**Kick-off: driverless electric tractor with a mounted two-furrow plough**

A farm-machinery rental firm wants a small driverless electric tractor with its own plough, for market gardens on light to medium soil. It changes hands weekly, gets knocked, and is hosed down after every hire. We plan 100 a year.

**Work**
- 15 kW traction drive on a 76.8 V nominal supply, which the firm's workshops are equipped for.
- Two furrows, together at least 500 mm wide, to 150 mm depth.
- Three hours' ploughing at 4 km/h against 3 kN of draught. Recharge within 10 hours from a 230 V, 16 A socket.
- 15 km/h between fields.
- Full turn within an 8 m circle, plough raised.

**Implements**
- ISO 730 category 1 hitch: 22 mm lower pins, 683 mm between shoulders, 19 mm top pin.
- Lift 300 kg at the hitch. The hitch must stand 4.5 kN downward and 6.3 kN rearward.
- Power take-off to ISO 500 type 1 (35 mm, six splines), 540 rpm, at least 6 kW.

**Transport**
- With plough: at most 1,500 kg, 5.5 m long, 1.5 m wide and 1.8 m high, to suit the firm's trailers and gates.
- Yard staff must be able to steer it by hand when loading.

**Safety**
- Anyone beside it, or holding a radio stop, can stop it. Loss of the radio signal stops it too. Stopping must not depend on software.
- It must notice people close in front and behind.
- It holds itself on a 20% slope with the power off.

**Environment**
- Mud, rain, dust and hose washing. Parts that customers break must be replaceable in the firm's own workshop.

**Money**
- Build cost at most €30,000 with plough, and at most €100,000 for all tooling.

Processes and suppliers are open.

The designer's answer:

**What the ploughing asks for**

At 4 km/h (1.11 m/s) the tractor pulls 3 kN and rolls over soft ground. Rolling takes about 8% of a 13.9 kN machine, or 1.1 kN. That is 4.1 × 1.11 = 4.6 kW at the tyres. With losses and electronics I count on about 6.4 kW from the battery, so three hours need 19 kWh, and more once the cells have aged.

Six 12.8 V, 314 Ah lithium iron phosphate modules in series give exactly 76.8 V and 24.1 kWh, and weigh 144 kg. Lead-acid at 35 Wh/kg would weigh about 690 kg and take the machine to about 1,960 kg, past the limit. A 3.3 kW charger refills the pack in 24.1 / 3.3 = 7.3 h.

**One motor or two**

A motor in each rear wheel would save the differential. But when one wheel spins in the furrow, the other has only half the power. I use one 15 kW, 48 N m motor between the frame rails, driving a bought two-range gearbox with a lockable differential. A final drive of 17 to 68 teeth follows on each side.

In low range the axle gets 48 × 20 × 4 × 0.9 = 3,450 N m. On a 500 mm tyre radius that is 6.9 kN, against the 4.1 kN needed. In that range 15 km/h would need 6,400 rpm; the 10:1 range needs 3,200.

Each final drive sits in a cast iron case with a long trumpet. This puts the outer 6211 bearing's middle 525.5 mm from the tractor's centre, with the tyre's middle at 520 mm, so the wheel's weight hardly bends the shaft. With torque shared equally, the tooth load is 1,725 / 0.136 = 12.7 kN on gears of module 4, 45 mm wide. They are case-hardened 16MnCr5. With the lock in, one side can take twice that load, and 47 kN at the motor's peak of 88 N m, for which the teeth are still to be calculated.

The gearbox, brakes and final drives must line up across a welded frame. Two pads are therefore faced and bored in line after welding, and a turned sleeve in each centres the final drive and the brake. This needs a horizontal borer, which I accept in place of a large machined axle housing.

**Frame and front axle**

Two 50 × 100 × 4 mm steel tubes run forward from 12 mm side plates. With half the tractor's 10 kN (without its wheel weights, which the tyres carry) on the front axle, 1.21 m ahead of the rail ends, the moment is 6.0 kN m. Two rails of 26.8 cm³ see 112 MPa, a third of S355's yield, which leaves room for shocks; the welds' fatigue has yet to be calculated. The battery sits almost over the front axle and relieves them further.

The frame is sawn, laser-cut and welded. At 100 a year that needs fixtures but no dies.

The front axle swings 8 degrees each way on a 35 mm pin, so all four wheels stay down. Skid steering would need no kingpins, but would scrub the soil just ploughed. I steer the front wheels, 45 degrees inside and 36 outside. The front bumper's outer corner then sweeps a radius of about 3.2 m, slightly more than the raised plough.

Turning the front wheels at standstill takes about 0.8 × 5 kN × 72 mm = 290 N m. The worm gearbox gives 500 N m at its drop arm, or 500 × 150 / 160 = 470 N m at the kingpin. A steering wheel drives the same worm, so yard staff can steer by hand at standstill, reaching over the shell from beside it.

**Hitch, lift and take-off**

A downward load of 4.5 kN at the hitch, 750 mm along the lower links, pulls on lift rods at 480 mm and then on 260 mm arms: 4.5 × 750 / 480 × 0.26 = 1.8 kN m. A 63 mm cylinder at 16 MPa pushes 50 kN. On its least crank arm of 79 mm it gives 3.9 kN m. With the lowering valve open the linkage floats, and a gauge wheel sets the depth.

The take-off has its own 7.5 kW gear motor. A shaft from the gearbox would change speed with the wheels, while a tiller needs 540 rpm at any ground speed.

**Plough**

The legs stand 880 mm apart on a beam at 20 degrees: 880 × sin 20° = 301 mm per furrow. Each share cuts 470 × sin 42° = 314 mm, so no strip is left standing. The depth screw has 180 mm of travel.

If one body takes the whole 6.3 kN, the 80 mm leg tube sees about 2.6 kN m on 24 cm³, or 110 MPa. Legs are held by U-bolts and shares by screws, so the rental workshop can replace either. Shares, landsides and mouldboards are 450 HB wear plate. There is no stone trip, so a buried stone can bend a leg or the hitch. That stays open: a shear bolt for each leg must be worked out, unless the firm, still to be asked, has no stony ground.

**Seeing and stopping**

The camera hangs under a pod on a short pylon. The bonnet hides roughly the first 3 m of ground ahead. A mast at the 1.8 m limit would still leave about 1.5 m hidden, so I keep the pod low and put a person-detecting radar at each end.

The radars' contacts, a stop button on each side, the radio receiver and the hand control's socket lie in one safety-relay loop. When it opens, the main contactor drops and the brake valve loses its supply. Springs then apply the brakes: 2 × 400 × 4 = 3,200 N m at the wheels, where a 20% slope asks for 1,440 at 1,500 kg.

**Shell**

The panels are 3 mm ABS, vacuum-formed, trimmed on a router and bonded to routed ABS ribs. The flanks are about 2.4 m long. Injection moulds of that size would use up the €100,000 at once, while forming needs one-sided tools. Eight ribs bolt to steel hoops and deck beams.

**Cables, assembly and service**

The contactor unit and inverter sit low on the right, with the heavy cables; the power pack is on the left. Most control electronics stand on the battery lid, under a bonnet held by hooks and two bolts. Pod cables climb inside the pylon posts.

Assembly starts with the welded frame, then gearbox and motor, final drives, front axle and steering, lift, battery and electronics, the plough on its links, and then the shell, lowered on as one piece. Dash, pylon, bonnet and wheels follow. Changing a battery module means lifting that shell off again. I accept this because modules should rarely need it.

**Check against the brief**

- Width 1.285 m, height 1.56 m, length with the plough raised about 4.6 m: met.
- Mass: planned at 1,130 kg without wheel weights. A tally of the pieces with them comes nearer 1,415 kg, still under 1,500, but the 85 kg left must take the cables, the fluids and the front brakes asked for below. To be weighed.
- 15 kW and 76.8 V: met.
- Furrows 602 mm together, depth travel 180 mm: met.
- Three hours' ploughing: about 3.8 by calculation with new cells, but only 3.0 at 80% of their capacity, so the age at which modules are changed must be set; to be tested. Grip on two driven wheels is the thinnest margin. At the full 1,500 kg rolling takes 1.2 kN, so a grip of 0.5 needs 4.2 / 0.5 = 8.4 kN on rear wheels that without ballast carry 5 and part of the plough. A 77 kg cast iron ring in the dish of each, held by the rim bolts, brings them to 6.5. The plough must bring the other 1.9 kN, which is much for a light one. Its load on the links has to be worked out, then measured in the furrow; if it falls short, the lift needs a valve that carries part of the plough instead of floating.
- Recharge 7.3 h plus the final taper: met.
- 15 km/h: the gearing allows it; to be tested.
- Turning circle about 6.4 m: met.
- Lift of 300 kg and the 4.5 kN hitch load: met on lifting force, 3.9 kN m against 1.8. The linkage's strength under that load and the 6.3 kN rearward is to be calculated, then proved on the welded parts. At the pins, 300 kg takes 2.94 × 980 / 1,550 = 1.9 kN off the front wheels, so steering with long implements must be tried.
- ISO 730: pins, balls and span met. The mast height of 527 mm and the lift of about 500 mm under the low tail are not the standard's, so this is missed in part. Each fleet implement must be tried. The plough's mast must drop to the standard's 460 mm. That changes how the plough tips as it comes down, so the top link's place and setting have to be worked out anew, so that the rear share doesn't enter the ground first; the model still has the higher mast. Is 500 mm of lift enough for the firm?
- Take-off, 540 rpm and 7.5 kW: met, as are ISO 500's six splines on 34.8 mm. Its guard must be checked against the standard's sizes.
- Hand steering: provided; the reach from the ground and the effort at standstill are to be tested. Whoever steers it rolling walks in a rear wheel's path, so a cabled hand control for loading comes with the tractor, used from beside it, clear of the wheels and out of the radars' view. It plugs into the right side of the contactor unit in place of a cap that otherwise closes the stop loop there. Its hold-to-run switch then lies in that loop. The model shows the socket, not the control.
- Slope holding: met on brake torque, but missed on wet grass. Only the rear wheels are braked, and they carry least with the nose downhill and no plough, so grip on wet grass is to be tested. The slope's 2.3 kN on their 6.5 kN asks for a grip of 0.35, and more with the nose downhill. That is doubtful on wet grass, so the front wheels need spring-applied brakes too. Their torque, their room in the hubs and their hoses past the kingpins have to be worked out. The model below lacks these brakes, the standard's mast height, the screwed panels and the bumper's bolted feet; all must be in before release.
- Stopping without software: met in the wiring; either button, the radio stop or loss of its signal opens the loop. Stopping distance, reach to the buttons 0.6 m up, and detection, also past the raised plough, are to be tested.
- Hose washing: kingpins, axle pivot and lift shaft are sealed and greased, and the battery box has an O-ring; to be tested. Several bought units outside that box, among them the take-off motor, steering gearbox, power pack, contactor unit, coolant pump and stop buttons, have no protection class yet and must be ordered with one.
- Workshop repair: met for shares, legs and wheels, missed for the shell; a damaged bonded panel is slower to change. Flanks, cheeks and arches get knocked, so these must be screwed on, not bonded. How screws seat on the curved panels and hold in the 10 mm edges of the ribs has to be worked out; the model still has the bond. The bumper is welded on, so its stays need bolted feet, which aren't drawn yet.
- Cost: not costed, neither the €30,000 build nor the €100,000 of tooling; both must be priced before release. The bought gearbox, welded frame and formed shell serve it.

design.py (build123d, millimetres) builds the pieces and their assembly, and ends with product, the parts list, where each made piece names the folder of its shop programs. Its other words: bodies: what moves as one, the first standing still; joins: how the copies of a body hold; joints: a tree, each at 0 in the pose drawn; stops: copies that meet at the end of a range; loops: pins that close a linkage; couples: gears, screws, belts and cables; rolls: how it runs on the floor; cables: drawn only; order: each copy with the way it comes from, and how far; show: about six seconds of the product at work; along: threaded on before the wire is fixed; digs: goes into the ground; yearly: how many are made in a year; spec: the ratings, loads, sizes and flows of such a product; drives: what moves each axis; tools: tool points with their payload; unit: two parts of one bought reducer or screw. Part 1 of 6:

FILE: design.py
"""Driverless electric tractor with a mounted two-furrow plough. X forward from the rear axle, Y left, Z up."""
import functools
import math

from build123d import *


SIDES = (-1, 1)  # right, left
UP = (Align.CENTER, Align.CENTER, Align.MIN)


def polar(r, angle, x=0, y=0):
    return (x + r * math.cos(math.radians(angle)), y + r * math.sin(math.radians(angle)))


def circle_of(count, pitch_d, start=0, x=0, y=0):
    return [polar(pitch_d / 2, start + 360 * k / count, x, y) for k in range(count)]


def four(dx, dy, x=0, y=0):
    """The corners of a rectangle."""
    return [(x + a * dx / 2, y + b * dy / 2) for a, b in ((-1, -1), (1, -1), (1, 1), (-1, 1))]


def both(half):
    """Corners to the right of the Y axis, with their mirror images."""
    return half + [(-c[0], *c[1:]) for c in half[::-1] if c[0]]


# ---------------------------------------------------------------- sizes of the chassis
WHEELBASE, REAR_R, FRONT_R, REAR_MID, FRONT_MID, REAR_WIDE, FRONT_WIDE = 1550, 500, 310, 520, 525, 245, 130
LUGS, LUG_HIGH = 20, 32
EDGE_BREAK = 0.3  # on the cut edges of plate that a hand meets; they are drawn square
RAIL_SECTION, RAIL_MID, RAIL_X, RAIL_Z = (50, 100, 4), 150, (342, 2060), (540, 640)
RAIL_IN, RAIL_OUT = RAIL_MID - 25, RAIL_MID + 25
PLATE_T, BULKHEAD_X, BULKHEAD_TOP, REAR_PLATE_X, CROSS_X = 12, 330, 830, -290, 1180
PLATE_OUT, CROSS_SECTION, BUMPER_TUBE = RAIL_OUT + PLATE_T, (50, 80, 4), (40, 2.5)
POST_SECTION, BAR, HOOP_R = (25, 25, 2), 25, 75  # what takes bolts is solid square bar
HOOP_X, HOOP_TOP, HOOP_BOLTS = {"waist": 997.5, "nose": 1967.5}, {"waist": 1200, "nose": 1110}, {"waist": (990, 1070), "nose": (890, 980)}
POST_X, POST_FOOT, BEAM_Z, BEARER_X, BEARER_TOP = (-262, 100), 800, 1132.5, (-388, 300), 1170
RIB_X = {"tail": POST_X[0] + BAR / 2, "deck": POST_X[1] + BAR / 2, "waist": HOOP_X["waist"] - BAR / 2 - 10, "bonnet": 1442, "nose": HOOP_X["nose"] + BAR / 2,
         "haunch": 345, "wing": 515, "sill": 730, "arch": 1680}
CLEAT_Z, LINER_TOP = (480, 700), 1195
SEAM_CLEATS = {"rear": ((544, 502, 840), 18, -58), "wing": ((550, 294, 1279), 27, 12), "cowl": ((690, 232, 1314), 18, 10)}  # place, turn and rise of the seam
TAIL_RIB_BOLTS, HOOD_UNDER, LINER_Y, GUSSET_Y, GUSSET_TOP = [(-232, BEAM_Z), (-272, BEAM_Z)], 1280, 312, 308, 1258
SHELF_Z, DISPLAY_X, DISPLAY_SCREW, HEADLAMP_X, SIDE_LAMP_Y, SIDE_LAMP_SCREWS = (670, 950), 2198, 60, 2112, 472, (842, 856)
DECK_X, DECK_HALF, DECK_Z, DECK_BOLT, BEAD_X, BEAD_Y = (-278, 340), 200, 1190, 85, (-90, 330), 130
HOOK_Y, HOOK_Z, BONNET_BOLT, DASH_FOOT_Y = 45, {"bonnet": 1270, "nose": 1155}, (-135, 1290), 42
CLIP_Y, CLIP_Z, CLIP_SCREW = 115, BEAM_Z - BAR / 2 - 7, 15
BUMPER, BUMPER_Z, BUMPER_R = [(1965, -470), (2125, -415), (2262, -170), (2262, 170), (2125, 415), (1965, 470)], 400, 100
TRAY_X, TRAY_Z, TRAY_HALF, STEP_SCREWS = (560, 915), (380, 582), 536, (295, 490)
TRAY_PORTS, TRAY_PORT_Z, TRAY_VENTS, BULKHEAD_PORTS = (-410, -350, -290), 535, (160, 190, 480, 510), [(-95, 215), (95, 215)]
PYLON_X, PYLON_Y, PYLON_LEAN, PYLON_SECTION, PAD_T, POD_T, POST_SCREWS = 1045, 58, 4, (80, 30, 2), 10, 4, [(22, 140), (22, 156)]
PYLON_FOOT, PYLON_SCREWS, PYLON_PORTS = HOOP_TOP["waist"] + BAR / 2 + PAD_T, four(90, 44, PYLON_X + 24), [(PYLON_X, side * PYLON_Y) for side in SIDES]

# Final drives
PINION, BULL, BIG_SPLINE, PINION_SPLINE, SMALL_SPLINE = (4, 17), (4, 68), (2, 25), (1.5, 24), (1.5, 20)  # module, teeth
PINION_X, GEARBOX_RATIO = PINION[0] * (PINION[1] + BULL[1]) / 2, 20
B6206, B6207, B6208, B6211 = (30, 62, 16), (35, 72, 17), (40, 80, 18), (55, 100, 21)  # bore, outside, width
K5, N7 = 0.012, -0.024  # a shaft's seat over a bearing's bore; a tight housing's under its outside
BEARING_PLATE_T, CASE_LONG, CASE_FLANGE, CASE_ROOM, FLANGE_R, ROOM_R = 25, 316, 14, 60, (182, 88), (149, 55)
CASE_BACK = CASE_ROOM + 16  # the back wall of the gear pan carries the trumpet
END_FLOAT = 0.5  # the wheel shaft's 6208 and the pinion's 6207 stand clear of their seats' floors
GEAR_SEAT, PINION_SEAT = BEARING_PLATE_T - B6208[2] - END_FLOAT, CASE_ROOM + 2 + B6207[2] + END_FLOAT
# The two pads are faced and bored in line once the frame is welded. A sleeve in each bore centres the final drive and the brake, the brakes centre
# the gearbox by its bosses, and the gearbox centres the motor; a shim, chosen to fit, fills the gap to the bulkhead.
DRIVE_PAD_T, PAD_WINDOW, PAD_DOWEL, PILOT_D, SLEEVE_SEAT, PINION_SEAL = 12, 230, [polar(168, 160)], 90, 94, (40, 55, 7)
BRAKE_LONG, GEARBOX_BOSS, MOTOR_SPIGOT, REGISTER, SHIM_T, CAP_SPIGOT, LEAD_IN = 62, (96, 118), 110, 7, 2, 4, 0.8
NECK_D, NECK_Z, NECK_R, BRAKE_PORTS, CAP_RING, CAP_RECESS = 32, (-57, -38), 2.5, (-16, 16), 102, 106
CASE_AT = PLATE_OUT + DRIVE_PAD_T + BEARING_PLATE_T
AXLE_SEAT, GEARBOX_FACE = CASE_LONG - CAP_SPIGOT - B6211[2], BULKHEAD_X - SHIM_T - PINION_X
CASE_END = CASE_AT + CASE_LONG
CASE_BOLTS = [polar(168, a) for a in range(60, 301, 40)] + [polar(74, a, PINION_X) for a in (-60, 0, 60)]
CASE_DOWELS, CAP_SCREWS, BRAKE_SCREWS = [polar(168, a) for a in (120, 240)], circle_of(4, 122, 45), circle_of(4, 116, 45)
DOWEL_SLIDE, DOWEL_SLOT = 8.02, 2  # the case slides on its m6 dowels: a hole places it, and a slot, so much longer toward that hole, clocks it
OIL_PLUGS, CASE_SEAL_R = [(0, -128), (-112, 0), (0, 128)], (155, 61)  # drain, level and filler; the O-ring round wheel and pinion
GROOVE = {2: (2.7, 1.6), 3: (4, 2.3), 5: (6, 4)}  # width and depth for each O-ring cord: 20 to 23% squeeze
HUB_FACE, WHEEL_BOLTS, RIM_BOLTS, DISH = 65, circle_of(6, 152.4), circle_of(6, 512), [(55, 0), (104, 0), (232, 70), (274, 70)]
RIM_FACE = CASE_END + HUB_FACE - DISH[-1][1] - REAR_MID
WEIGHT_FOOT, WEIGHT_HIGH = 15, 100  # of the rear wheels' weights: under the heads of the rim bolts, and in all
DISC_T, DISH_R, MOTOR_BOLTS, PTO_Z, PTO_BOLTS, PTO_END = 5, 12, four(190, 190), 560, four(150, 120), 130

# Front axle and steering
AXLE_SECTION, AXLE_Z, SWING, KINGPIN_Y, KINGPIN_LEAN, BOSS = (70, 70, 5), 435, 8, 425, 8, (44, 216)
ARM_AT, ARM_T, TIE_EYE, DRAG_EYE, BALL_WIDE, ROD_SHORT = BOSS[1] + 0.5, 20, (-165, 34), 150, 36, 40
TIE_DROP = 10  # spacers keep the tie rod under the rails at full lock and full swing
THRUST_AT, KINGPIN_BUSH, TOP_SEAL, FOOT_SEAL, TOP_SEAL_AT, NIPPLE_AT = 52, 35, (35, 42, 4), (45, 55, 4), 197, 130
PINCH_SPLINE, PINCH_AT, PINCH_END, PINCH_WIDE, PINCH_SLIT, PINCH_TURNS = (*SMALL_SPLINE, 0.02), 28, 42, 44, 5, (-54, 54, 180)  # the slit eyes of the right, left and drop arm
LOCK, PEG_R, TIE_ANGLE = 53, 75, math.degrees(math.atan2(TIE_EYE[1], TIE_EYE[0]))  # a peg stops the inner wheel 16 degrees short of the tie rod's dead centre
FRONT_BOLTS, FRONT_HUB_AT, FLAG, AXLE_GRIP, BOSS_SECTION = circle_of(4, 115, 45), 465, 30, 130, (80, 64)
RAKE, WORM_AT, SECTOR_OFF, DROP_LONG, DROP_AT, STEER_RATIO, GEAR_FACE = 22, (820, 0, 750), 62, 160, 205, 18, 140
STEER_RANGE = (-32, 45)  # of the drop arm: the inner wheel turns 45 degrees, the outer 36
SECTOR = (WORM_AT[0] + SECTOR_OFF * math.cos(math.radians(RAKE)), WORM_AT[2] + SECTOR_OFF * math.sin(math.radians(RAKE)))
SECTOR_BOLTS, JACKET, COLUMN_SHAFT, COLUMN_PINS, WHEEL_UP, WHEEL_D = circle_of(4, 120, 45), (107, 610), (120, 664), (142, 628), 680, 356
COLUMN_FOOT, FOOT_SCREW = 62, 85
SWITCH_BAR_TOP, SWITCH_BAR_T, SWITCH_POD, POD_SCREWS, POD_LEAD = 481, 6, (70, 186), [(-37, 0), (25, 0)], -19
POD_BUTTON, BUTTON_SEAT = (12, 18), 37

LIFT_AT, LIFT_ARM, LIFT_POSE, LIFT_RANGE, LIFT_ARM_AT, LIFT_BOLTS = (-170, 860), 260, 5, (-34, 36), 243, circle_of(4, 124, 45)
CRANK, CYLINDER_X, STROKE, PLOUGHING = 100, 280, (-57, 60), -24.5
CRANK_Z = LIFT_AT[1] - CRANK
LIFT_BUSH, LIFT_SEAL, LIFT_HOUSING, LIFT_NIPPLE = 40, (55, 63, 5), (-16, 35), 22
LINK_PIVOT, HITCH, HITCH_SPAN, LINK_IN, LINK_T, LINK_FLAT, LINK_EYE = (-230, 385), (-980, 367), 683, 215, 15, 110, 480
LINK_LONG, LINK_STEP, LINK_WIDE = math.dist(LINK_PIVOT, HITCH), HITCH_SPAN / 2 - LINK_IN, 35
PIN_D, LINCH_AT, LINK_BALL, LINK_SOCKET = 22, 42, 44, 62
CHAIN_ANCHOR, CHAIN_EYE, EYE_HIGH, EYE_R = (60, 365), 600, 28, 21  # check chains, from the rear plate to each lower link
BUNG, BUNG_COLLAR, SHANK, BUCKLE_TRAVEL = (110, 145), 125, 175, 35  # turnbuckles, measured from each ball: each end screws so far in and out
LEVELLING = -11 * 360  # eleven turns of the top link level the plough at its full depth
TOP_PIVOT, MAST_TOP, MAST_FOOT, FORK = (-335, 725), (-823, 894), (-1035, 605), 45
TOP_LONG, MAST_LONG = math.dist(TOP_PIVOT, MAST_TOP), math.dist(MAST_FOOT, MAST_TOP)

# Plough
BEAM_SECTION, PLOUGH_Z, HEAD_X, HEAD_Y = (80, 100, 4), 515, -1040, (-315, 170)
BEAM_START, BEAM_ANGLE, BEAM_LONG, LEGS = (-1080, -243), 20, 1100, (104, 984)  # furrows of 301 mm, and each share cuts 314
SIDE_SECTION, SOCKET_SECTION, STALK_SECTION = (80, 80, 4), (50, 50, 4), (40, 40, 4)
SIDE_Y, SIDE_ANGLE, STAY_Z = HEAD_Y[1] - 42, 10, (485, 535)
SIDE_LONG = ((SIDE_Y - BEAM_START[1]) * math.cos(math.radians(BEAM_ANGLE)) - BEAM_SECTION[0] / 2) / math.sin(math.radians(BEAM_ANGLE + SIDE_ANGLE))
SIDE_MITRES = (-SIDE_ANGLE, 90 - BEAM_ANGLE - SIDE_ANGLE)
MAST_STEP, BRACE_DOWN, BRACE_FOOT = 60, 115, (-1785, (FORK - LINK_T) / 2, 598)
LEG_FOOT, LEG_D, LEG_PLATE_T, U_BOLT_SPAN, U_BOLT_PITCH, U_BOLT_END, SHARE_ANGLE = 18, 80, 15, 97, 124, -40, 42
BOARD_AXIS, BOARD_R, BOARD_T, SHARE_SLOPE, SHARE_BOLTS = (210, 185), 150, 8, 30, [(30, -70), (30, 65), (30, 200)]  # under the soil
BOARD_OUTLINE = [(-125, 55.1, 0), (240, 55.1, 0), (165, 125, 100), (160, 240, 40), (-80, 264, 300), (-320, 228, 35), (-290, 140, 50)]
SHARE_WIDE, SHARE_BEVEL = 90, 25
SADDLE_T, SADDLE_ARC, SADDLE_Y, BOARD_BOLTS = 12, (165, 228), (-120, 95), [(angle, y) for angle in (175, 215) for y in (-95, 70)]
FROG_T, LANDSIDE_T, LANDSIDE_BOLTS = 15, 10, [(-90, 42), (75, 42)]
GAUGE_X, GAUGE_R, GAUGE_Y, STALK_Y, STALK_Z, SOCKET_Z = -1315, 170, 268, HEAD_Y[1] + 25, (130, 452), (395, 660)
DEPTH, JACK_NUT_T, HANDLE_D, HANDLE_R = 180, 20, 14, 28  # the jack's stroke is the greatest ploughing depth
GAUGE_NIPPLE, SPIDER_AT, GRIP = 30, 48, (36, 104)
HANDLE_Z = SOCKET_Z[1] + 6.2 + HANDLE_D / 2

# Battery and electrics
PACK_X, PACK_HALF, PACK_Z, PACK_WALL, MOUNT_X, MOUNT_Y = (1090, 1810), 285, 682, 241, (1052, 1848), (-200, 0, 200)
PACK_MID, WALL_Z = sum(PACK_X) / 2, PACK_Z + 5
PACK_FLANGE_T, LID_T, LID_OVER, LID_SEAL_OUT = 8, 12, 33, 8
LID_Z = WALL_Z + PACK_WALL + PACK_FLANGE_T
LID_TOP = LID_Z + LID_T
MODULE, MODULE_FEET, TERMINAL = (320, 180, 215), [(-120, 0), (120, 0)], 130
MODULES = [(x, y) for x in (1318, 1643) for y in (-185, 0, 185)]
PACK_ENDS = [(MODULES[0][0] - TERMINAL, MODULES[0][1]), (MODULES[-1][0] + TERMINAL, MODULES[-1][1])]
ROW_LINK, ROW_SPAN = (MODULES[0][0] + MODULES[3][0]) / 2, MODULES[3][0] - MODULES[0][0] - 2 * TERMINAL
BMS_X, BMS_FEET, POWER_PORTS, SIGNAL_PORT, VENT_PORT, PORT_Z = 1122, [(0, -70), (0, 70)], (-185, -245), -115, 230, 902
BUS_BAR, POST_HIGH, BIG_GLAND, SOCKET = (30, 6), 8, 32, 14
FUSE_AT, FUSE_BODY, FUSE_SCREWS, FUSE_POSTS = (PACK_X[0], 92.5, WALL_Z + MODULE[2] + POST_HIGH - 22), (80, 44), four(98, 44), [(30, -22), (30, 22)]
FUSE_LINKS = [((FUSE_AT[0] + x, FUSE_AT[1] + y), (PACK_ENDS[0][0], row)) for (x, y), (_, row) in zip(FUSE_POSTS, MODULES[1:3])]
LONG_SCREWS, END_SCREWS, FLANGE_MID = (-320, -110, 110, 320), (-110, 110), 21
LID_SCREWS = [(PACK_MID + x, side * (PACK_HALF + FLANGE_MID)) for x in LONG_SCREWS for side in SIDES] + [(x + side * FLANGE_MID, y) for x, side in zip(PACK_X, SIDES) for y in END_SCREWS]
UNITS = {  # on the lid: middle, size
    "Charger": ((1640, -160), (290, 190, 90)), "Converter": ((1330, -190), (190, 130, 60)), "Computer": ((1660, 170), (200, 150, 65)),
    "Auxiliary battery": ((1400, 10), (151, 65, 98)), "Junction box": ((1185, -30), (150, 150, 40)), "Stop receiver": ((1145, -205), (70, 90, 40))}
JUNCTION_PITCH, UNIT_PORT_Z = 28, 22
VCU_AT, VCU_CASE, VCU_BOARD, VCU_WALL, VCU_FLOOR, VCU_LID_T, VCU_SPACER = (1290, 170), (170, 120, 52), (100, 70), 12, 10, 6, 5
VCU_POSTS, VCU_CORNERS, VCU_EARS, VCU_PORTS, VCU_PORT_Z = four(90, 60), four(156, 106), [(0, -70), (0, 70)], (32, 20), 28
INVERTER_AT, INVERTER_FEET, PUMP_AT, PUMP_FEET = (738, -350), four(220, 170), (810, 250), four(82, 40)
CONTACTOR_AT, CONTACTOR_FEET, STOP_AT, HAND_SOCKET = (1040, -318, 500), four(150, 150), (962, 604), (1090, 560)
CONTACTOR, INVERTER, INVERTER_BLOCK, PHASES, PHASE_X = (210, 240, 134), (260, 210, 110), -40, (-32, 0, 32), 730
CONTACTOR_PORTS = {  # on its top: x, y, diameter
    "plus": (990, -222, 36), "minus": (990, -272, 36), "pto": (952, -250, 28), "pump": (952, -215, 22), "converter": (1120, -335, 22), "charger": (1085, -355, 22),
    "signals": (1000, -335, 18), "receiver": (1045, -380, 16), "button": (1015, -375, 16)}
RADIATOR_AT, RADIATOR, RADIATOR_FEET, RADIATOR_PORT, FAN_D, FAN_DEEP = (339, 0, 965), (280, 240, 42), four(244, 180), 25, 200, 62
COOLANT_PUMP, COOLANT_FEET, COOLANT_X, COOLANT_Z = (830, -130), [(0, -30), (0, 30)], (830, 630, 480), 440  # hoses into the inverter, into the motor and out of it
RADAR, RADAR_FEET, FRONT_RADAR_Z = (100, 80, 35), [(-35, 25), (35, 25)], 520
POD_UNITS = {"Screen": -70, "Satellite antenna": -5, "Camera": 62}  # along the pod
POD_FEET, SPOKES, WHIP_AT = [(0, -25), (0, 25)], (90, 180, 270), (-60, -168)
POD_PORTS, POD_POSTS = [(-45, side * PYLON_Y) for side in SIDES], [(-125, -45), (-125, 45), (101, 0)]
INLET_AT, FRAME_EARTH, PACK_EARTH = (TRAY_X[1] + 35, 430, 520), (-10, -45), (1045, 262)
GROMMETS = {  # hole, bore, wall
    "Tray": (46, 38, 3), "Bulkhead": (70, 62, PLATE_T), "Pylon": (20, 16, PAD_T), "Pod": (20, 16, POD_T), "Switch": (16, 10, SWITCH_BAR_T)}


# ---------------------------------------------------------------- features that many pieces share
def inset(loop, by):
    """The corners of a closed outline, moved inward."""
    loop = [Vector(p) for p in loop]
    way = math.copysign(by, sum(a.cross(b).Z for a, b in zip(loop, loop[1:] + loop[:1])))
    normals = [Vector(a.Y - b.Y, b.X - a.X).normalized() for a, b in zip(loop, loop[1:] + loop[:1])]
    return [tuple(p + (m + n) * (way / (1 + m.dot(n))))[:2] for p, m, n in zip(loop, normals[-1:] + normals, normals)]


def rounded(corners, radius=0):
    """A face through corners (x, y) or (x, y, own radius)."""
    points = [tuple(c[:2]) for c in corners]
    if sum(a[0] * b[1] - a[1] * b[0] for a, b in zip(points, points[1:] + points[:1])) < 0:
        points.reverse()
    face = Face(Wire.make_polygon(points))
    for corner in corners:
        if r := corner[2] if len(corner) > 2 else radius:
            face = face.fillet_2d(r, [face.vertices().sort_by_distance((*corner[:2], 0))[0]])
    return face


def at(origin, z=(0, 0, 1), x=None):
    """A place whose Z points along z."""
    z = Vector(z).normalized()
    x = Vector(x or ((0, 1, 0) if abs(z.X) > 0.99 else (1, 0, 0)))
    return Plane(origin=origin, x_dir=x - z * x.dot(z), z_dir=z).location


def outward(x, out, z, side):
    """A place so far out from the middle, its Z pointing outward."""
    return at((x, side * out, z), (0, side, 0))


def upright(x, y, z, t):
    """A place for a plate t thick that stands fore and aft, centred on y."""
    return at((x, y + t / 2, z), (0, -1, 0))


def athwart(x, y=0, z=0):
    """A place whose Z points forward and whose Y points up."""
    return at((x, y, z), (1, 0, 0))


def under(x, y, z):
    return at((x, y, z), (0, 0, -1))


def spot(place, x=0, y=0, z=0):
    return (place * Pos(x, y, z)).position


def way(place, x=0, y=0, z=1):
    return spot(place, x, y, z) - place.position


def disc(d, x=0, y=0):
    return Face(Wire.make_circle(d / 2, Plane((x, y, 0))))


def pear(r0, r1, span):
    """Two circles a span apart along X, joined by their tangents."""
    angle = math.degrees(math.acos((r0 - r1) / span))
    a, b, c, d = polar(r0, angle), polar(r0, -angle), polar(r1, -angle, span), polar(r1, angle, span)
    return Face(Wire([Edge.make_three_point_arc(a, (-r0, 0), b), Edge.make_line(b, c), Edge.make_three_point_arc(c, (span + r1, 0), d), Edge.make_line(d, a)]))


def rods(d, places, z0, z1):
    return [Solid.make_cylinder(d / 2, z1 - z0, Plane((x, y, z0))) for x, y in places]


def bore_seat(d, places, mouth, floor):
    """Bores with a lead-in chamfer at their mouth."""
    lead = math.copysign(LEAD_IN, floor - mouth)
    return [Pos(x, y) * spun([(0, mouth), (d / 2 + LEAD_IN, mouth), (d / 2, mouth + lead), (d / 2, floor), (0, floor)]) for x, y in places]


def cross_hole(d, through, along=(1, 0, 0), reach=200):
    return Solid.make_cylinder(d / 2, 2 * reach, Plane(origin=Vector(through) - Vector(along).normalized() * reach, z_dir=along))


def less(shape, *cutters):
    with BuildPart(mode=Mode.PRIVATE) as part:
        add(shape)
        add(list(cutters), mode=Mode.SUBTRACT)
    return part.part


def plate(outline, t, holes=(), windows=()):
    """A flat piece on Z = 0. holes: (diameter, places)."""
    with BuildPart(mode=Mode.PRIVATE) as part:
        extrude(outline, t, dir=(0, 0, 1))
        for d, places in holes:
            with Locations(*places):
                Cylinder(d / 2, t, align=UP, mode=Mode.SUBTRACT)
        for window in windows:
            extrude(window, t, dir=(0, 0, 1), mode=Mode.SUBTRACT)
    return part.part


def spun(corners, radius=0):
    """A section of (radius, z) corners, revolved about Z."""
    with BuildPart(mode=Mode.PRIVATE) as part:
        revolve(Plane.XZ * rounded(corners, radius), Axis.Z)
    return part.part


def turned(steps, bores=(), start=0, lead=1):
    """A round piece along Z. steps and bores: (diameter, up to z), a bore of 0 being solid. Both ends have a lead-in chamfer."""
    def wall(rows, c):
        line = [(d / 2, z) for (d, z1), z0 in zip(rows, [start, *(z for _, z in rows)]) for z in (z0, z1)]
        (r0, z0), (r1, z1) = line[0], line[-1]
        return [*([(r0 - c, z0), (r0, z0 + abs(c))] if r0 and c else line[:1]), *line[1:-1], *([(r1, z1 - abs(c)), (r1 - c, z1)] if r1 and c else line[-1:])]
    return spun(wall(steps, lead) + wall(bores or [(0, steps[-1][1])], -lead / 2)[::-1])


def ring(bore, d, t, lead=0):
    return turned([(d, t)], [(bore, t)], lead=lead)


def box_section(w, h, wall):
    return rounded(four(w, h), 2 * wall) - rounded(four(w - 2 * wall, h - 2 * wall), wall)


def box_tube(section, length, mitres=(0, 0), holes=()):
    """Hollow section along Z, its width along X. A mitre moves that end along Z with X."""
    with BuildPart(mode=Mode.PRIVATE) as part:
        extrude(Pos(0, 0, -100) * box_section(*section), length + 200, dir=(0, 0, 1))
        for z, mitre, keep in zip((0, length), mitres, (Keep.TOP, Keep.BOTTOM)):
            split(bisect_by=Plane(origin=(0, 0, z), z_dir=(-math.tan(math.radians(mitre)), 0, 1)), keep=keep)
        for hole in holes:
            add(hole, mode=Mode.SUBTRACT)
    return part.part


def bent(section, corners, radius):
    """Tube or rod bent through corners in the XY plane."""
    with BuildPart(mode=Mode.PRIVATE) as part:
        with BuildLine() as path:
            FilletPolyline(*corners, radius=radius)
        sweep(at((*corners[0], 0), Vector(corners[1]) - Vector(corners[0]), (0, 0, 1)) * section, path.wire())
    return part.part


def folded(line, t, radius):
    """The section of a sheet t thick that is folded along a middle line, with that inside radius."""
    points = [Vector(p) for p in line]
    normals = [Vector(a.Y - b.Y, b.X - a.X).normalized() for a, b in zip(points, points[1:])]
    faces = [[(*tuple(p + (m + n) * (side * t / 2 / (1 + m.dot(n))))[:2], 0 if m is n else radius + t * (m.cross(n).Z * side < 0))
              for p, m, n in zip(points, normals[:1] + normals, normals + normals[-1:])] for side in SIDES]
    return rounded(faces[0] + faces[1][::-1])


def cranked(span, step, flats, wide, t, cutters, eye=0):
    """A flat bar with round ends, eyes at X = 0 and span, joggled by step along Z between its two flat ends. eye: the width of its ends, if they are wider."""
    outline = rounded(four(span + wide, wide, span / 2), wide / 2 - 4)
    if eye:
        end = [(span / 2 - 65, -wide / 2, 30), (span / 2 - 25, -eye / 2, 30), (span / 2 + eye / 2, -eye / 2, eye / 2 - 4)]
        outline = Pos(span / 2, 0) * rounded(both(end + [(x, -y, r) for x, y, r in end[::-1]]))
    with BuildPart(mode=Mode.PRIVATE) as part:
        extrude(Plane.XZ * folded([(-wide, 0), (flats[0], 0), (span - flats[1], step), (span + wide, step)], t, 3 * t), max(wide, eye) / 2, both=True)
        extrude(outline, 200, both=True, mode=Mode.INTERSECT)
        add(cutters, mode=Mode.SUBTRACT)
    return part.part


def half_gap(module, teeth, r, backlash):
    """Half the angle between two involute teeth at a radius."""
    pitch = module * teeth / 2
    involute = lambda a: math.tan(a) - a
    pressure = math.acos(min(pitch * math.cos(math.radians(20)) / r, 1))
    return math.degrees(math.pi / 2 / teeth + backlash / 2 / pitch + involute(pressure) - involute(math.radians(20)))


@functools.cache
def toothed(module, teeth):
    """Outline of a hobbed gear or spline, a gap on +X."""
    root, tip, edges = module * (teeth / 2 - 1.25), module * (teeth / 2 + 1.05), []
    flank = [(r, half_gap(module, teeth, r, BACKLASH * module)) for r in (root + module / 2, root + 1.4 * module, tip)]
    fillet_points = [(root, 0), (root + (0.19 if teeth < 40 else 0.15) * module, 0.82 * flank[0][1]), flank[0]]
    for turn in (360 * k / teeth for k in range(teeth)):
        edges += [Edge.make_three_point_arc(*(polar(r, turn + side * a) for r, a in arc)) for side in SIDES for arc in (fillet_points, flank)]
        edges.append(Edge.make_line(polar(tip, turn + flank[2][1]), polar(tip, turn + 360 / teeth - flank[2][1])))
    return Face(Wire(edges))


def tooth_gaps(gearing, z0, z1):
    """What the hob takes from a blank between two heights."""
    return Solid.extrude(Pos(0, 0, z0) * Face(Wire.make_circle(gearing[0] * (gearing[1] / 2 + 2)), [toothed(*gearing).outer_wire()]), (0, 0, z1 - z0))


def spline_corners(module, teeth, play=0.2):
    """The broached bore that slides on a hobbed spline."""
    heights = (-0.65, 0.25, 1.15) if play > 0.1 else (-0.65, -0.4, -0.1, 0.25, 0.7, 1.15)
    flank = [(r, half_gap(module, teeth, r, -play)) for r in (module * (teeth / 2 + k) for k in heights)]
    return [polar(r, 360 * k / teeth + side * a) for k in range(teeth) for side in SIDES for r, a in flank[::side]]


def spline_bore(gearing, z0, z1):
    return Solid.extrude(Pos(0, 0, z0) * rounded(spline_corners(*gearing)), (0, 0, z1 - z0))


def tip_d(gearing):
    return gearing[0] * (gearing[1] + 2)


def case(size, radius=8, tapped=()):
    """The housing of a bought unit, standing on Z = 0. tapped: (thread, places) in its base."""
    with BuildPart(mode=Mode.PRIVATE) as part:
        extrude(rounded(four(*size[:2]), radius), size[2])
        chamfer(part.edges().group_by(Axis.Z)[-1], 2)
        if tapped:
            add(rods(*tapped, 0, 2.5 * tapped[0]), mode=Mode.SUBTRACT)
    return part.part


def finned(size):
    with BuildPart(mode=Mode.PRIVATE) as part:
        add(case(size))
        with Locations((0, 0, size[2])), GridLocations(1, 16, 1, size[1] // 16 - 1):
            Box(size[0], 10, 30, mode=Mode.SUBTRACT)
    return part.part


# ---------------------------------------------------------------- standard parts
BACKLASH = 0.05  # of the module
M8_DEEP = 22  # of a blind tapped hole
PITCH = {3: 0.5, 5: 0.8, 6: 1, 8: 1.25, 10: 1.5, 12: 1.75, 14: 2, 16: 2, 20: 2.5, 24: 3}
FINE = 1.5  # pitch of glands, plugs and panel fittings
FLATS = {6: 10, 8: 13, 10: 16, 12: 18, 14: 21, 16: 24, 20: 30}


def hexagon(flats):
    return rounded(circle_of(6, flats / math.cos(math.pi / 6)))


def socket_head(corners, key, top):
    return less(spun(corners), Solid.extrude(Pos(0, 0, top) * hexagon(key), (0, 0, -0.55 * key)))


@functools.cache
def cap_screw(d, length):
    head, key = {3: (5.5, 2.5), 5: (8.5, 4), 6: (10, 5), 8: (13, 6), 10: (16, 8), 12: (18, 10)}[d]
    return socket_head([(0, -length), (d / 2, -length), (d / 2, 0), (head / 2, 0), (head / 2, d), (0, d)], key, d)


@functools.cache
def flange_bolt(d, length):
    """DIN 6921: its flange spreads the load on plastics."""
    with BuildPart(mode=Mode.PRIVATE) as part:
        extrude(hexagon(FLATS[d]), d)
        extrude(disc({6: 13.6, 8: 17}[d]), 1.2)
        extrude(disc(d), -length)
    return part.part


@functools.cache
def button_screw(length):
    return socket_head([(0, -length), (3, -length), (3, 0), (5.25, 0), (5.25, 0.5), (4.5, 1.6), (2.5, 3.3), (0, 3.3)], 4, 3.3)


def countersunk_screw(length):
    return socket_head([(0, -length), (5, -length), (5, -6.2), (11.2, 0), (0, 0)], 6, 0)


def set_screw(d, length):
    return socket_head([(0, -length), (d / 2 - 0.6, -length), (d / 2, 0.6 - length), (d / 2, 0), (0, 0)], d / 2, 0)


@functools.cache
def tapping_screw(d, length):
    return spun([(0, -length), (0.1 * d, -length), (d / 2, 0.8 * d - length), (d / 2, 0), (0.95 * d, 0), (0.95 * d, 0.48 * d), (0.62 * d, 0.83 * d), (0, 0.83 * d)])


@functools.cache
def bolt(d, length):
    with BuildPart(mode=Mode.PRIVATE) as part:
        extrude(hexagon(FLATS[d]), {6: 4, 8: 5.3, 10: 6.4, 12: 7.5, 14: 8.8, 16: 10}[d])
        extrude(disc(d), -length)
    return part.part


@functools.cache
def lock_nut(d):
    body, high = {8: (6.8, 9.2), 10: (8.4, 11.4), 16: (14.8, 19.6), 20: (18, 24)}[d]
    with BuildPart(mode=Mode.PRIVATE) as part:
        extrude(hexagon(FLATS[d]), body)
        with Locations((0, 0, body)):
            Cone(0.47 * FLATS[d], 0.4 * FLATS[d], high - body, align=UP)
        Hole(d / 2)
    return part.part


def flange_nut():
    """DIN 6926, M8, with a locking insert."""
    with BuildPart(mode=Mode.PRIVATE) as part:
        add([lock_nut(8), ring(8, 17, 1.2)])
    return part.part


def o_ring(bore, cord):
    return Solid.make_torus((bore + cord) / 2, cord / 2)


def laid_ring(outline, cord):
    """An O-ring that follows its groove."""
    path = outline.outer_wire()
    with BuildPart(mode=Mode.PRIVATE) as part:
        sweep(at(path @ 0, path % 0, (0, 0, 1)) * disc(cord), path)
    return part.part


def groove(outline, cord, z):
    wide, deep = GROOVE[cord]
    outer, inner = (outline.outer_wire().offset_2d(side * wide / 2) for side in (1, -1))
    return Solid.extrude(Pos(0, 0, z) * Face(outer, [inner]), (0, 0, deep))


def grommet(name):
    hole, bore, wall = GROMMETS[name]
    return turned([(hole + 3, 0), (hole, wall), (hole + 3, wall + 3)], [(bore, wall + 3)], -3, 1.5)


def gland(d, flats, high, cable):
    """IEC 62444, its sealing face on Z = 0."""
    with BuildPart(mode=Mode.PRIVATE) as part:
        add(turned([(d, 0), (flats - 2, high)], start=-9))
        extrude(hexagon(flats), 5)
        Hole(cable / 2)
    return part.part


def gland_nut(d, flats):
    return plate(hexagon(flats), 4, [(d, [(0, 0)])])


def grease_nipple():
    """DIN 71412 A, M6."""
    with BuildPart(mode=Mode.PRIVATE) as part:
        add(spun([(0, -5.5), (3, -5.5), (3, 3), (2.2, 5.5), (3.25, 7.5), (2.2, 10), (0, 10)]))
        extrude(hexagon(7), 3)
    return part.part


def eye_bolt():
    """DIN 580, M12."""
    with BuildPart(mode=Mode.PRIVATE) as part:
        add([turned([(12, 0), (30, 9)], start=-20.5), Solid.make_torus(EYE_R, 6, Plane(origin=(0, 0, EYE_HIGH), z_dir=(0, 1, 0)))])
    return part.part


def keyed_socket(d):
    """The socket on a bought unit for a sealed, keyed plug."""
    with BuildPart(mode=Mode.PRIVATE) as part:
        add(turned([(d, SOCKET)]))
        extrude(rounded(four(3, 3, d / 2)), SOCKET - 2)
    return part.part


def hose_tail(long):
    return turned([(18, long - 12), (13, long)])


def linch_ring():
    """Snapped shut over the end of a shaft, which it touches at X = 0."""
    return Solid.make_torus(21, 1.5, Plane((19.5, 0, 7.2)))


def linch_pin():
    """DIN 11023, 11 mm, along X."""
    return less(athwart(0) * turned([(11, 37), (21, 48)], start=-8), cross_hole(5, (39.7, 0, 7.2), (0, 1, 0)))


@functools.cache
def thin_nut(d):
    return plate(hexagon(FLATS[d]), d / 2, [(d, [(0, 0)])])


@functools.cache
def spring_pin(length):  # drawn closed, as it sits in its hole
    """ISO 8752, 6 mm, along Z about its middle."""
    return turned([(6, length / 2)], [(3.6, length / 2)], start=-length / 2, lead=0.4)


@functools.cache
def inner_ring(bore, d, wide):
    land = bore + 0.32 * (d - bore)
    return turned([(land, 0.3 * wide), (land - 4, 0.7 * wide), (land, wide)], [(bore, wide)], lead=1.2)


@functools.cache
def outer_ring(bore, d, wide):
    """With its balls and cage, which stand back from both faces."""
    r0, r1 = (bore + 0.32 * (d - bore)) / 2 + 0.03, (bore + 0.72 * (d - bore)) / 2
    return spun([(r0, 1.5), (r1, 1.5), (r1, 0), (d / 2 - 0.6, 0), (d / 2, 0.6), (d / 2, wide - 0.6), (d / 2 - 0.6, wide), (r1, wide), (r1, wide - 1.5), (r0, wide - 1.5),
                 (r0, 0.7 * wide - 0.03), (r0 - 2, 0.7 * wide - 0.03), (r0 - 2, 0.3 * wide + 0.03), (r0, 0.3 * wide + 0.03)])

# ---------------------------------------------------------------- sizes of the shell (right side; the left is its mirror)
SKIN, SEAM_GAP, RIB_T, BOND = 3, 2, 10, 0.1  # wall; set-back of each panel from a seam; rib; adhesive film
CROWN = [(-340, -408, 1243), (-100, -412, 1243), (150, -408, 1238), (330, -385, 1240), (470, -335, 1262), (620, -262, 1298), (790, -212, 1328),
         (990, -204, 1344), (1230, -222, 1342), (1500, -242, 1310), (1750, -250, 1250), (1950, -258, 1172), (2070, -275, 1085), (2110, -295, 1005)]
SHOULDER = [(-340, -478, 1230), (-90, -488, 1216), (200, -492, 1200), (400, -484, 1192), (560, -448, 1204), (720, -392, 1240), (900, -345, 1274),
            (1100, -338, 1286), (1370, -354, 1268), (1620, -360, 1224), (1830, -350, 1150)]
TEMPLE = [SHOULDER[-1], (1852, -380, 1088), (1850, -430, 1024)]
CHEEK_TOP = [TEMPLE[-1], (2005, -398, 1018), CROWN[-1]]  # the band is parted here to suit the router's stroke
PILLAR = [TEMPLE[-1], (1852, -466, 938), (1885, -482, 830), (1950, -474, 690), (2005, -452, 540), (2035, -438, 430)]
CHEEK_FRONT = [CROWN[-1], (2114, -315, 880), (2150, -290, 740), (2190, -240, 580), (2200, -215, 430)]
CHEEK_FOOT = [CHEEK_FRONT[-1], (2132, -338, 430), PILLAR[-1]]
REAR_ARCH = [(-351, -487, 1160), (-150, -502, 1160), (0, -515, 1158), (160, -522, 1128), (320, -522, 1056), (450, -515, 955), (540, -502, 845), (580, -490, 755)]
REAR_LIP = [(-350, -500, 1128), (-150, -532, 1130), (0, -555, 1124), (145, -564, 1092), (295, -564, 1024), (418, -557, 930), (503, -540, 835), (556, -506, 752)]
SILL = [REAR_ARCH[-1], (980, -455, 766), (1295, -497, 878), (1703, -510, 878), (1912, -488, 590), (1985, -462, 430)]
FRONT_LIP = [(1955, -482, 430), (1880, -520, 565), (1715, -566, 786), (1330, -560, 786), (1130, -512, 709), (975, -478, 660), (590, -500, 655)]
BROW = [CROWN[-1], (2182, -200, 1005), (2228, -95, 992), (2240, 0, 990)]
COCKPIT_FRONT = [(805, -186, 1332), (1000, -166, 1349), (1160, -116, 1355), (1215, 0, 1357)]
COCKPIT_SIDE = [(780, -184, 1316), (620, -224, 1282), (470, -288, 1240), (340, -312, 1216), (150, -296, 1212)]
RAIL_Y, RAIL_FEET, RAIL_FOOT, RAIL_WIDE = 352, (-350, 262), 60, 48  # grab rails
RAIL_SCREWS = [x + end * RAIL_FOOT / 4 for x in RAIL_FEET for end in SIDES]
MOUTH_SLOPE, FACET_R = 35, 12  # the scoop's mouth; inside radius of the faceted panels
MOUTH = Plane(origin=(-586, 0, 1186), x_dir=(0, -1, 0), z_dir=(-math.sin(math.radians(MOUTH_SLOPE)), 0, math.cos(math.radians(MOUTH_SLOPE))))
MOUTH_RIM = [(146, 0), (282, 134), (188, 224)]  # half of the scoop's hexagon, on its slope
SCOOP_FLANGE, SCOOP_DEEP, SCOOP_SLOPES = 27, 122, (55, 75, 83, 75, 55, 41)
FIN_PITCH, FIN_T = 52, 8
SCOOP_SCREWS, SCOOP_BACKING, SCOOP_HOLE = *(four(3 * FIN_PITCH + edge, 84 + edge, 0, 98) for edge in (0, 28)), (-57, 193, 30)
HOOD = Plane(origin=(-403, 0, 1316), x_dir=(0, -1, 0), z_dir=(0.035, 0, 1))
TAIL = Plane(origin=(-480, 0, 1190), x_dir=(0, -1, 0), z_dir=(-0.8, 0, 0.6))
LAMP_RIM = [(-185, -20), (-148, -58), (140, -58), (182, -22), (135, 46), (-62, 46)]  # outward and up on the tail's corner
LAMP_FLANGE, LAMP_DEEP, LAMP_SLANT, LAMP_BARS, REVERSING = 15, 26, 24, [(x, -6) for x in (-42, 18, 78)], (-96, -17)
LAMP_TRIM = (116, -10)
LAMP_STUD = 9  # each tail lamp's lead comes through its M10 stud
POD_AT, POD_RIM, POD_HIGH = (1110, 0, 1522), [(-195, -80), (-120, -125), (120, -110), (205, -50), (205, 50), (120, 110), (-120, 125), (-195, 80)], 34
DISPLAY_W, DISPLAY_Z = 200, (690, 930)
HEADLAMP_Y, HEADLAMP_Z, HEADLAMP_SCREWS = 213, 868, [(-14, 0), (14, 0)]


def across(half):
    """A line of the right side, carried on through the middle to the left."""
    return half + [(x, -y, z) for x, y, z in half[::-1] if y]


def straights(corners):
    return [list(pair) for pair in zip(corners, corners[1:])]


def on_nose(points, side=-1):
    return [(2200, side * y, z) for y, z in points]


def foot_hole(x):
    return [(x + a * (RAIL_FOOT / 2 + 6), -RAIL_Y + b * (RAIL_WIDE / 2 + 4), 1240) for a, b in ((-1, -1), (1, -1), (1, 1), (-1, 1))]


HEADLAMP_WINDOWS = [on_nose([(263, 961), (244, 960), (188, 880), (185, 799), (218, 790)], side) for side in SIDES]
# pull: the way off the forming tool; rim: its edges in turn; guides: character lines; step, turn: spacing and slant of the loft's sections
PANELS = {
    "flank": dict(pull=(0, -1, 0.2), step=36, rim=[SHOULDER, TEMPLE, PILLAR, *straights([PILLAR[-1], *SILL[::-1]]), REAR_ARCH[::-1], [REAR_ARCH[0], SHOULDER[0]]], guides=[
        [(700, -420, 1195), (625, -458, 1140), (585, -480, 1065), (580, -492, 970), (600, -492, 860)],  # haunch
        [(860, -345, 1205), (775, -378, 1120), (725, -418, 1020), (715, -445, 900), (720, -455, 810)],  # scoop
        [(1000, -335, 1200), (1250, -358, 1190), (1500, -380, 1160), (1730, -386, 1118)],  # hollow under the band
        [(880, -378, 1075), (1020, -375, 1095), (1200, -395, 1120)],
        [(830, -446, 975), (980, -456, 985), (1130, -460, 1035), (1400, -472, 1050), (1700, -464, 1038)],  # crease
        [(950, -456, 870), (1200, -482, 930), (1500, -498, 955)]]),
    "band": dict(pull=(0.1, -0.38, 0.92), step=40, rim=[CROWN, CHEEK_TOP[::-1], TEMPLE[::-1], SHOULDER[::-1], [SHOULDER[0], CROWN[0]]], guides=[
        [(-250, -448, 1239), (170, -454, 1227), (370, -440, 1224), (520, -396, 1241), (670, -332, 1279), (850, -286, 1316), (1100, -285, 1328), (1400, -306, 1304),
         (1705, -312, 1242), (1905, -318, 1160), (1988, -354, 1078)]]),
    "cheek": dict(pull=(0.62, -0.78, 0), step=40, rim=[CHEEK_TOP, CHEEK_FRONT, CHEEK_FOOT, PILLAR[::-1]], guides=[[(2008, -412, 930), (2042, -406, 780), (2094, -363, 590)]]),
    "bonnet": dict(pull=(0.27, 0, 0.96), step=40, mirrored=True, rim=[across(COCKPIT_FRONT)[::-1], [COCKPIT_FRONT[0], CROWN[6]], CROWN[6:], across(BROW)], guides=[
        [(1330, 0, 1350), (1500, 0, 1331), (1750, 0, 1280), (1950, 0, 1218), (2110, 0, 1143), (2205, 0, 1058)],
        *([(1500, y, 1324), (1750, y, 1271), (1950, y, 1205), (2100, y, 1124), (2175, y, 1055)] for y in (-150, 150))]),
    "nose": dict(pull=(1, 0, 0), step=40, gap=2.8, mirrored=True, rim=[across(BROW)[::-1], CHEEK_FRONT, across([CHEEK_FRONT[-1], (2232, -110, 430), (2242, 0, 430)])],
                 guides=[[(2244, 0, 900), (2250, 0, 750), (2252, 0, 560)], *([(2230, y, 900), (2238, y, 750), (2241, y, 560)] for y in (-110, 110))],
                 windows=[across(on_nose([(DISPLAY_W / 2, z) for z in DISPLAY_Z])), *HEADLAMP_WINDOWS]),
    "light guide": dict(lies_on="nose", mirrored=True, windows=HEADLAMP_WINDOWS, rim=[
        across(on_nose([(168, 612), (112, 580), (0, 574)]))[::-1], *straights(on_nose([(168, 612), (232, 775), (288, 982), (234, 978), (168, 886), (165, 786), (204, 762), (150, 624)])),
        across(on_nose([(150, 624), (104, 599), (0, 594)]))]),
    "front arch": dict(pull=(0.06, -1, 0.25), step=32, close=True, rim=straights([*SILL, *FRONT_LIP, SILL[0]]), guides=[
        [(680, -484, 712), (980, -462, 717)], [(1130, -484, 775), (1310, -503, 828)], [(1380, -508, 828), (1690, -517, 828)]],
        windows=[[(1448, -507, 834), (1572, -507, 834), (1572, -507, 864), (1448, -507, 864)]]),
    "rear arch": dict(pull=(0.15, -0.88, 0.45), step=30, rim=[REAR_ARCH, [REAR_ARCH[-1], REAR_LIP[-1]], REAR_LIP[::-1], [REAR_LIP[0], REAR_ARCH[0]]], guides=[]),
    "deck wing": dict(pull=(0, 0, 1), turn=0.2, step=20, rim=[[(-306, -409, 1243), *CROWN[1:7]], [CROWN[6], COCKPIT_SIDE[0]], COCKPIT_SIDE, *straights([
        COCKPIT_SIDE[-1], (95, -262, 1207), (70, -204, 1195), (-95, -204, 1200), (-306, -293, 1256), (-306, -409, 1243)])],
        guides=[[(-150, -335, 1238), (100, -345, 1232), (330, -348, 1234), (470, -311, 1256), (620, -243, 1294)],
                [(205, -324, 1230), (135, -313, 1230), (76, -274, 1224), (52, -222, 1210)], [(35, -300, 1222), (5, -235, 1205)]],  # coaming, and the hollow behind it
        windows=[foot_hole(RAIL_FEET[1])]),
    "dash": dict(pull=(-0.37, 0, 0.93), step=20, mirrored=True, rim=[
        across([(600, -98, 1232), (562, -70, 1226), (552, 0, 1226)])[::-1], [(600, -98, 1232), (680, -112, 1248), (750, -124, 1288), (850, -148, 1320), (1010, -152, 1335)],
        [(1010, -152, 1335), (1010, -108, 1335)], [(1010, -108, 1335), (860, -92, 1324), (760, -80, 1295), (700, -70, 1258)], across([(700, -70, 1258), (680, -45, 1249), (676, 0, 1248)])],
        guides=[[(600, -60, 1238), (600, 60, 1238)], [(645, -60, 1240), (645, 60, 1240)]], windows=[[(623 + 0.93 * x, y, 1239 + 0.37 * x) for x, y in circle_of(12, 60)]]),
}


# ---------------------------------------------------------------- shell
def edges_of(name):
    rim = PANELS[name]["rim"]
    return rim + [[(x, -y, z) for x, y, z in edge[::-1]] for edge in rim[-2:0:-1]] if PANELS[name].get("mirrored") else rim


def seat(name, side=-1):
    """Where a panel lies on the tractor: its Z is the pull."""
    name = PANELS[name].get("lies_on", name)
    points = [p for edge in edges_of(name) for p in edge]
    (x, y, z), (i, j, k) = [round((min(v) + max(v)) / 2) for v in zip(*points)], PANELS[name]["pull"]
    pull, along = Vector(i, -side * j, k).normalized(), Vector(0, 0, 1) if i == 1 else Vector(1, -side * PANELS[name].get("turn", 0), 0)
    return Plane(origin=(x, -side * y, z), x_dir=along - pull * along.dot(pull), z_dir=pull)


def stations(name, line, spacing):
    curve = Edge.make_spline([seat(name).to_local_coords(Vector(p)) for p in line])
    count = max(round(curve.length / spacing), len(line) - 1)
    return [curve @ (k / count) for k in range(count + 1)]


def fairing(points):
    """Height of the fairest surface through the points: a thin plate bent over them."""
    def bent(p, x, y):
        far = ((p[0] - x) ** 2 + (p[1] - y) ** 2) / 1e4
        return far and far * math.log(far)
    n = len(points)
    rows = [[bent(q, p[0], p[1]) + 0.01 * (q is p) for q in points] + [1, p[0] / 100, p[1] / 100, p[2]] for p in points]
    rows += [[row[n + k] for row in rows] + [0] * 4 for k in range(3)]
    for i in range(n + 3):
        k = max(range(i, n + 3), key=lambda k: abs(rows[k][i]))
        rows[i], rows[k] = rows[k], rows[i]
        lead = rows[i] = [v / rows[i][i] for v in rows[i]]
        rows = [row if row is lead else [v - row[i] * w for v, w in zip(row, lead)] for row in rows]
    share = [row[-1] for row in rows]
    return lambda x, y: sum(s * bent(p, x, y) for s, p in zip(share, points)) + share[n] + (share[n + 1] * x + share[n + 2] * y) / 100


@functools.cache
def sections(name):
    """Rows of (x, y, z, steepness) on the middle of a panel's wall, running on past its edges."""
    step = PANELS[name]["step"]
    spacing = step if PANELS[name].get("close") else 2 * step
    points = [tuple(p) for edge in edges_of(name) for p in stations(name, edge, spacing)[:-1]]
    height = fairing(points + [tuple(p) for line in PANELS[name]["guides"] for p in stations(name, line, spacing)])
    xs, ys = [[k * step for k in range(math.floor((min(v) - 45) / step), math.ceil((max(v) + 45) / step) + 1)] for v in list(zip(*points))[:2]]
    return [[(x, y, z := height(x, y), math.hypot(1, height(x + 1, y) - z, height(x, y + 1) - z)) for y in ys] for x in xs]


@functools.cache
def buck(name, out):
    """The solid under a panel's surface, so far outside the middle of its wall."""
    rows, wires = sections(name), []
    floor = min(p[2] for row in rows for p in row) - 40 + out
    for row in rows:
        top = [Vector(x, y, z + out * steep) for x, y, z, steep in row]
        sides = Wire.make_polygon([top[-1], (top[-1].X, top[-1].Y, floor), (top[0].X, top[0].Y, floor), top[0]], close=False)
        wires.append(Wire([Edge.make_spline(top, parameters=list(range(len(top)))), *sides.edges()]))
    return Solid.make_loft(wires)


def trim_line(name):
    """A panel's outline and windows, seen along its pull."""
    runs = [[Vector(p.X, p.Y) for p in stations(name, edge, 70 if len(edge) > 2 else 1e4)[:-1]] for edge in edges_of(name)]
    loop, start = inset([p for run in runs for p in run], PANELS[name].get("gap", SEAM_GAP)), 0
    with BuildSketch(mode=Mode.PRIVATE) as outline:
        with BuildLine():
            for run in runs:
                points = [loop[(start + k) % len(loop)] for k in range(len(run) + 1)]
                Spline(points) if len(run) > 1 else Line(points)
                start += len(run)
        make_face()
        for window in PANELS[name].get("windows", ()):
            add(rounded([tuple(seat(name).to_local_coords(Vector(p)))[:2] for p in window], 5), mode=Mode.SUBTRACT)
    return outline.sketch.face()


def faces_of(name):
    """The solids under a panel's inside and its outside."""
    under, lift = (PANELS[name]["lies_on"], SKIN + BOND) if "lies_on" in PANELS[name] else (name, 0)
    return buck(under, lift - SKIN / 2), buck(under, lift + SKIN / 2)


def skin(inside, outside, outline):
    """A formed sheet between two solids, trimmed along its pull."""
    with BuildPart(mode=Mode.PRIVATE) as part:
        extrude(outline, 900, both=True)
        add(outside, mode=Mode.INTERSECT)
        add(inside, mode=Mode.SUBTRACT)
    return max(part.solids(), key=lambda solid: max(v.Z for v in solid.vertices()))


@functools.cache
def panel(name):
    return skin(*faces_of(name), trim_line(name))


def faceted(planes):
    """A convex core under planes (point, outward normal), kept back so that it meets them when it grows by FACET_R."""
    core = Solid.make_box(2400, 2400, 2400, Plane(Vector(planes[0][0]) - Vector(1200, 1200, 1200)))
    for point, normal in planes:
        core = core.split(Plane(origin=point, z_dir=normal).offset(-FACET_R), Keep.BOTTOM)
    return core.solid()


def grown(core, by):
    return core.offset_3d(None, by, kind=Kind.ARC)


def paired(planes):
    return planes + [((x, -y, z), (i, -j, k)) for (x, y, z), (i, j, k) in planes if j]


def lamp_seat(side):
    """The tail's corner facet, its Z pointing into the tractor and its Y up."""
    return at((-474, side * 325, 1176), (0.8, -side * 0.6, -0.15), (side * 0.6, 0.8, 0))


def on_mouth(corners):
    return [MOUTH.from_local_coords((x, y, 0)) for x, y in corners]

@functools.cache
def tail_panel_form():
    core = faceted(paired([(tuple(MOUTH.origin), tuple(MOUTH.z_dir)), ((-340, -408, 1244), (-0.037, -0.171, 1)), ((-606, 0, 1170), (-1, 0, 0.15)),
                           (tuple(spot(lamp_seat(-1))), tuple(-way(lamp_seat(-1)))), ((-100, 0, 1100), (0.8, 0, -0.6)), ((0, -560, 0), (0, -1, 0)), ((-600, 0, 1000), (-0.6, 0, -0.8))]))
    core = TAIL.to_local_coords(core)
    seen = lambda points: [tuple(TAIL.to_local_coords(Vector(p)))[:2] for p in points]
    notch = [(x, -RAIL_Y + side * (RAIL_WIDE / 2 + 4), 1253 + 5 * side) for side in (1, -1) for x in (-311, RAIL_FEET[0] - RAIL_FOOT / 2 - 12)[::side]]
    half = [(-611, -150, 1140), (-590, -186, 1110), (-386, -456, 1108), (-360, -486, 1128), (-346, -480, 1222), (-345, -406, 1244), (-311, -406, 1245), *notch[::-1],
            (-311, -290, 1265), (-474, -290, 1259), *on_mouth([(268, 128), inset(both(MOUTH_RIM), 14)[0]])]
    windows = [rounded(seen([spot(lamp_seat(side), side * x, y) for x, y in inset(LAMP_RIM, 6)]), 6) for side in SIDES]
    return grown(core, FACET_R - SKIN), grown(core, FACET_R), (rounded(both(seen(half)), 5) - windows).face()


@functools.cache
def tail_hood_form():
    core = faceted(paired([(tuple(MOUTH.origin), tuple(MOUTH.z_dir)), (tuple(HOOD.origin), tuple(HOOD.z_dir)), ((-290, 0, 1312), (0.487, 0, 0.873)), ((-403, -188, 1316), (0, -0.47, 0.88)),
                           ((-290, -188, 1312), (0.44, -0.4, 0.8)), ((0, 0, 1040), (0, 0, -1))]))
    half = [*on_mouth([inset(both(MOUTH_RIM), 14)[2], (264, 136)]), (-472, -285, 1263), (-294, -283, 1264), (-104, -202, 1203)]
    core, corners = HOOD.to_local_coords(core), [tuple(HOOD.to_local_coords(Vector(x, side * y, z)))[:2] for side in SIDES for x, y, z in half[::side]]
    return grown(core, FACET_R - SKIN), grown(core, FACET_R), rounded(corners, 5)


def tub(rim, slopes, deep):
    """The core of a tray that rises from an anticlockwise rim on Z = 0, each wall at its slope."""
    walls = [((*a, 0), Vector(b[1] - a[1], a[0] - b[0]).normalized() * math.sin(math.radians(slope)) + Vector(0, 0, math.cos(math.radians(slope))))
             for a, b, slope in zip(rim, rim[1:] + rim[:1], slopes)]
    return faceted([*walls, ((0, 0, deep), (0, 0, 1)), ((0, 0, -30), (0, 0, -1))])


def flanged(core, outline):
    """A formed tray with a flat flange."""
    with BuildPart(mode=Mode.PRIVATE) as part:
        add(grown(core, FACET_R + SKIN))
        split(bisect_by=Plane.XY, keep=Keep.TOP)
        extrude(outline, SKIN)
        add(grown(core, FACET_R), mode=Mode.SUBTRACT)
    return part.part


def scoop_form():
    return tub(inset(both(MOUTH_RIM), SCOOP_FLANGE), SCOOP_SLOPES, SCOOP_DEEP), rounded(both(MOUTH_RIM), 14)


def lamp_housing_form():
    return tub(inset(LAMP_RIM, LAMP_FLANGE), [78] * 6, LAMP_DEEP), rounded(LAMP_RIM, 12)
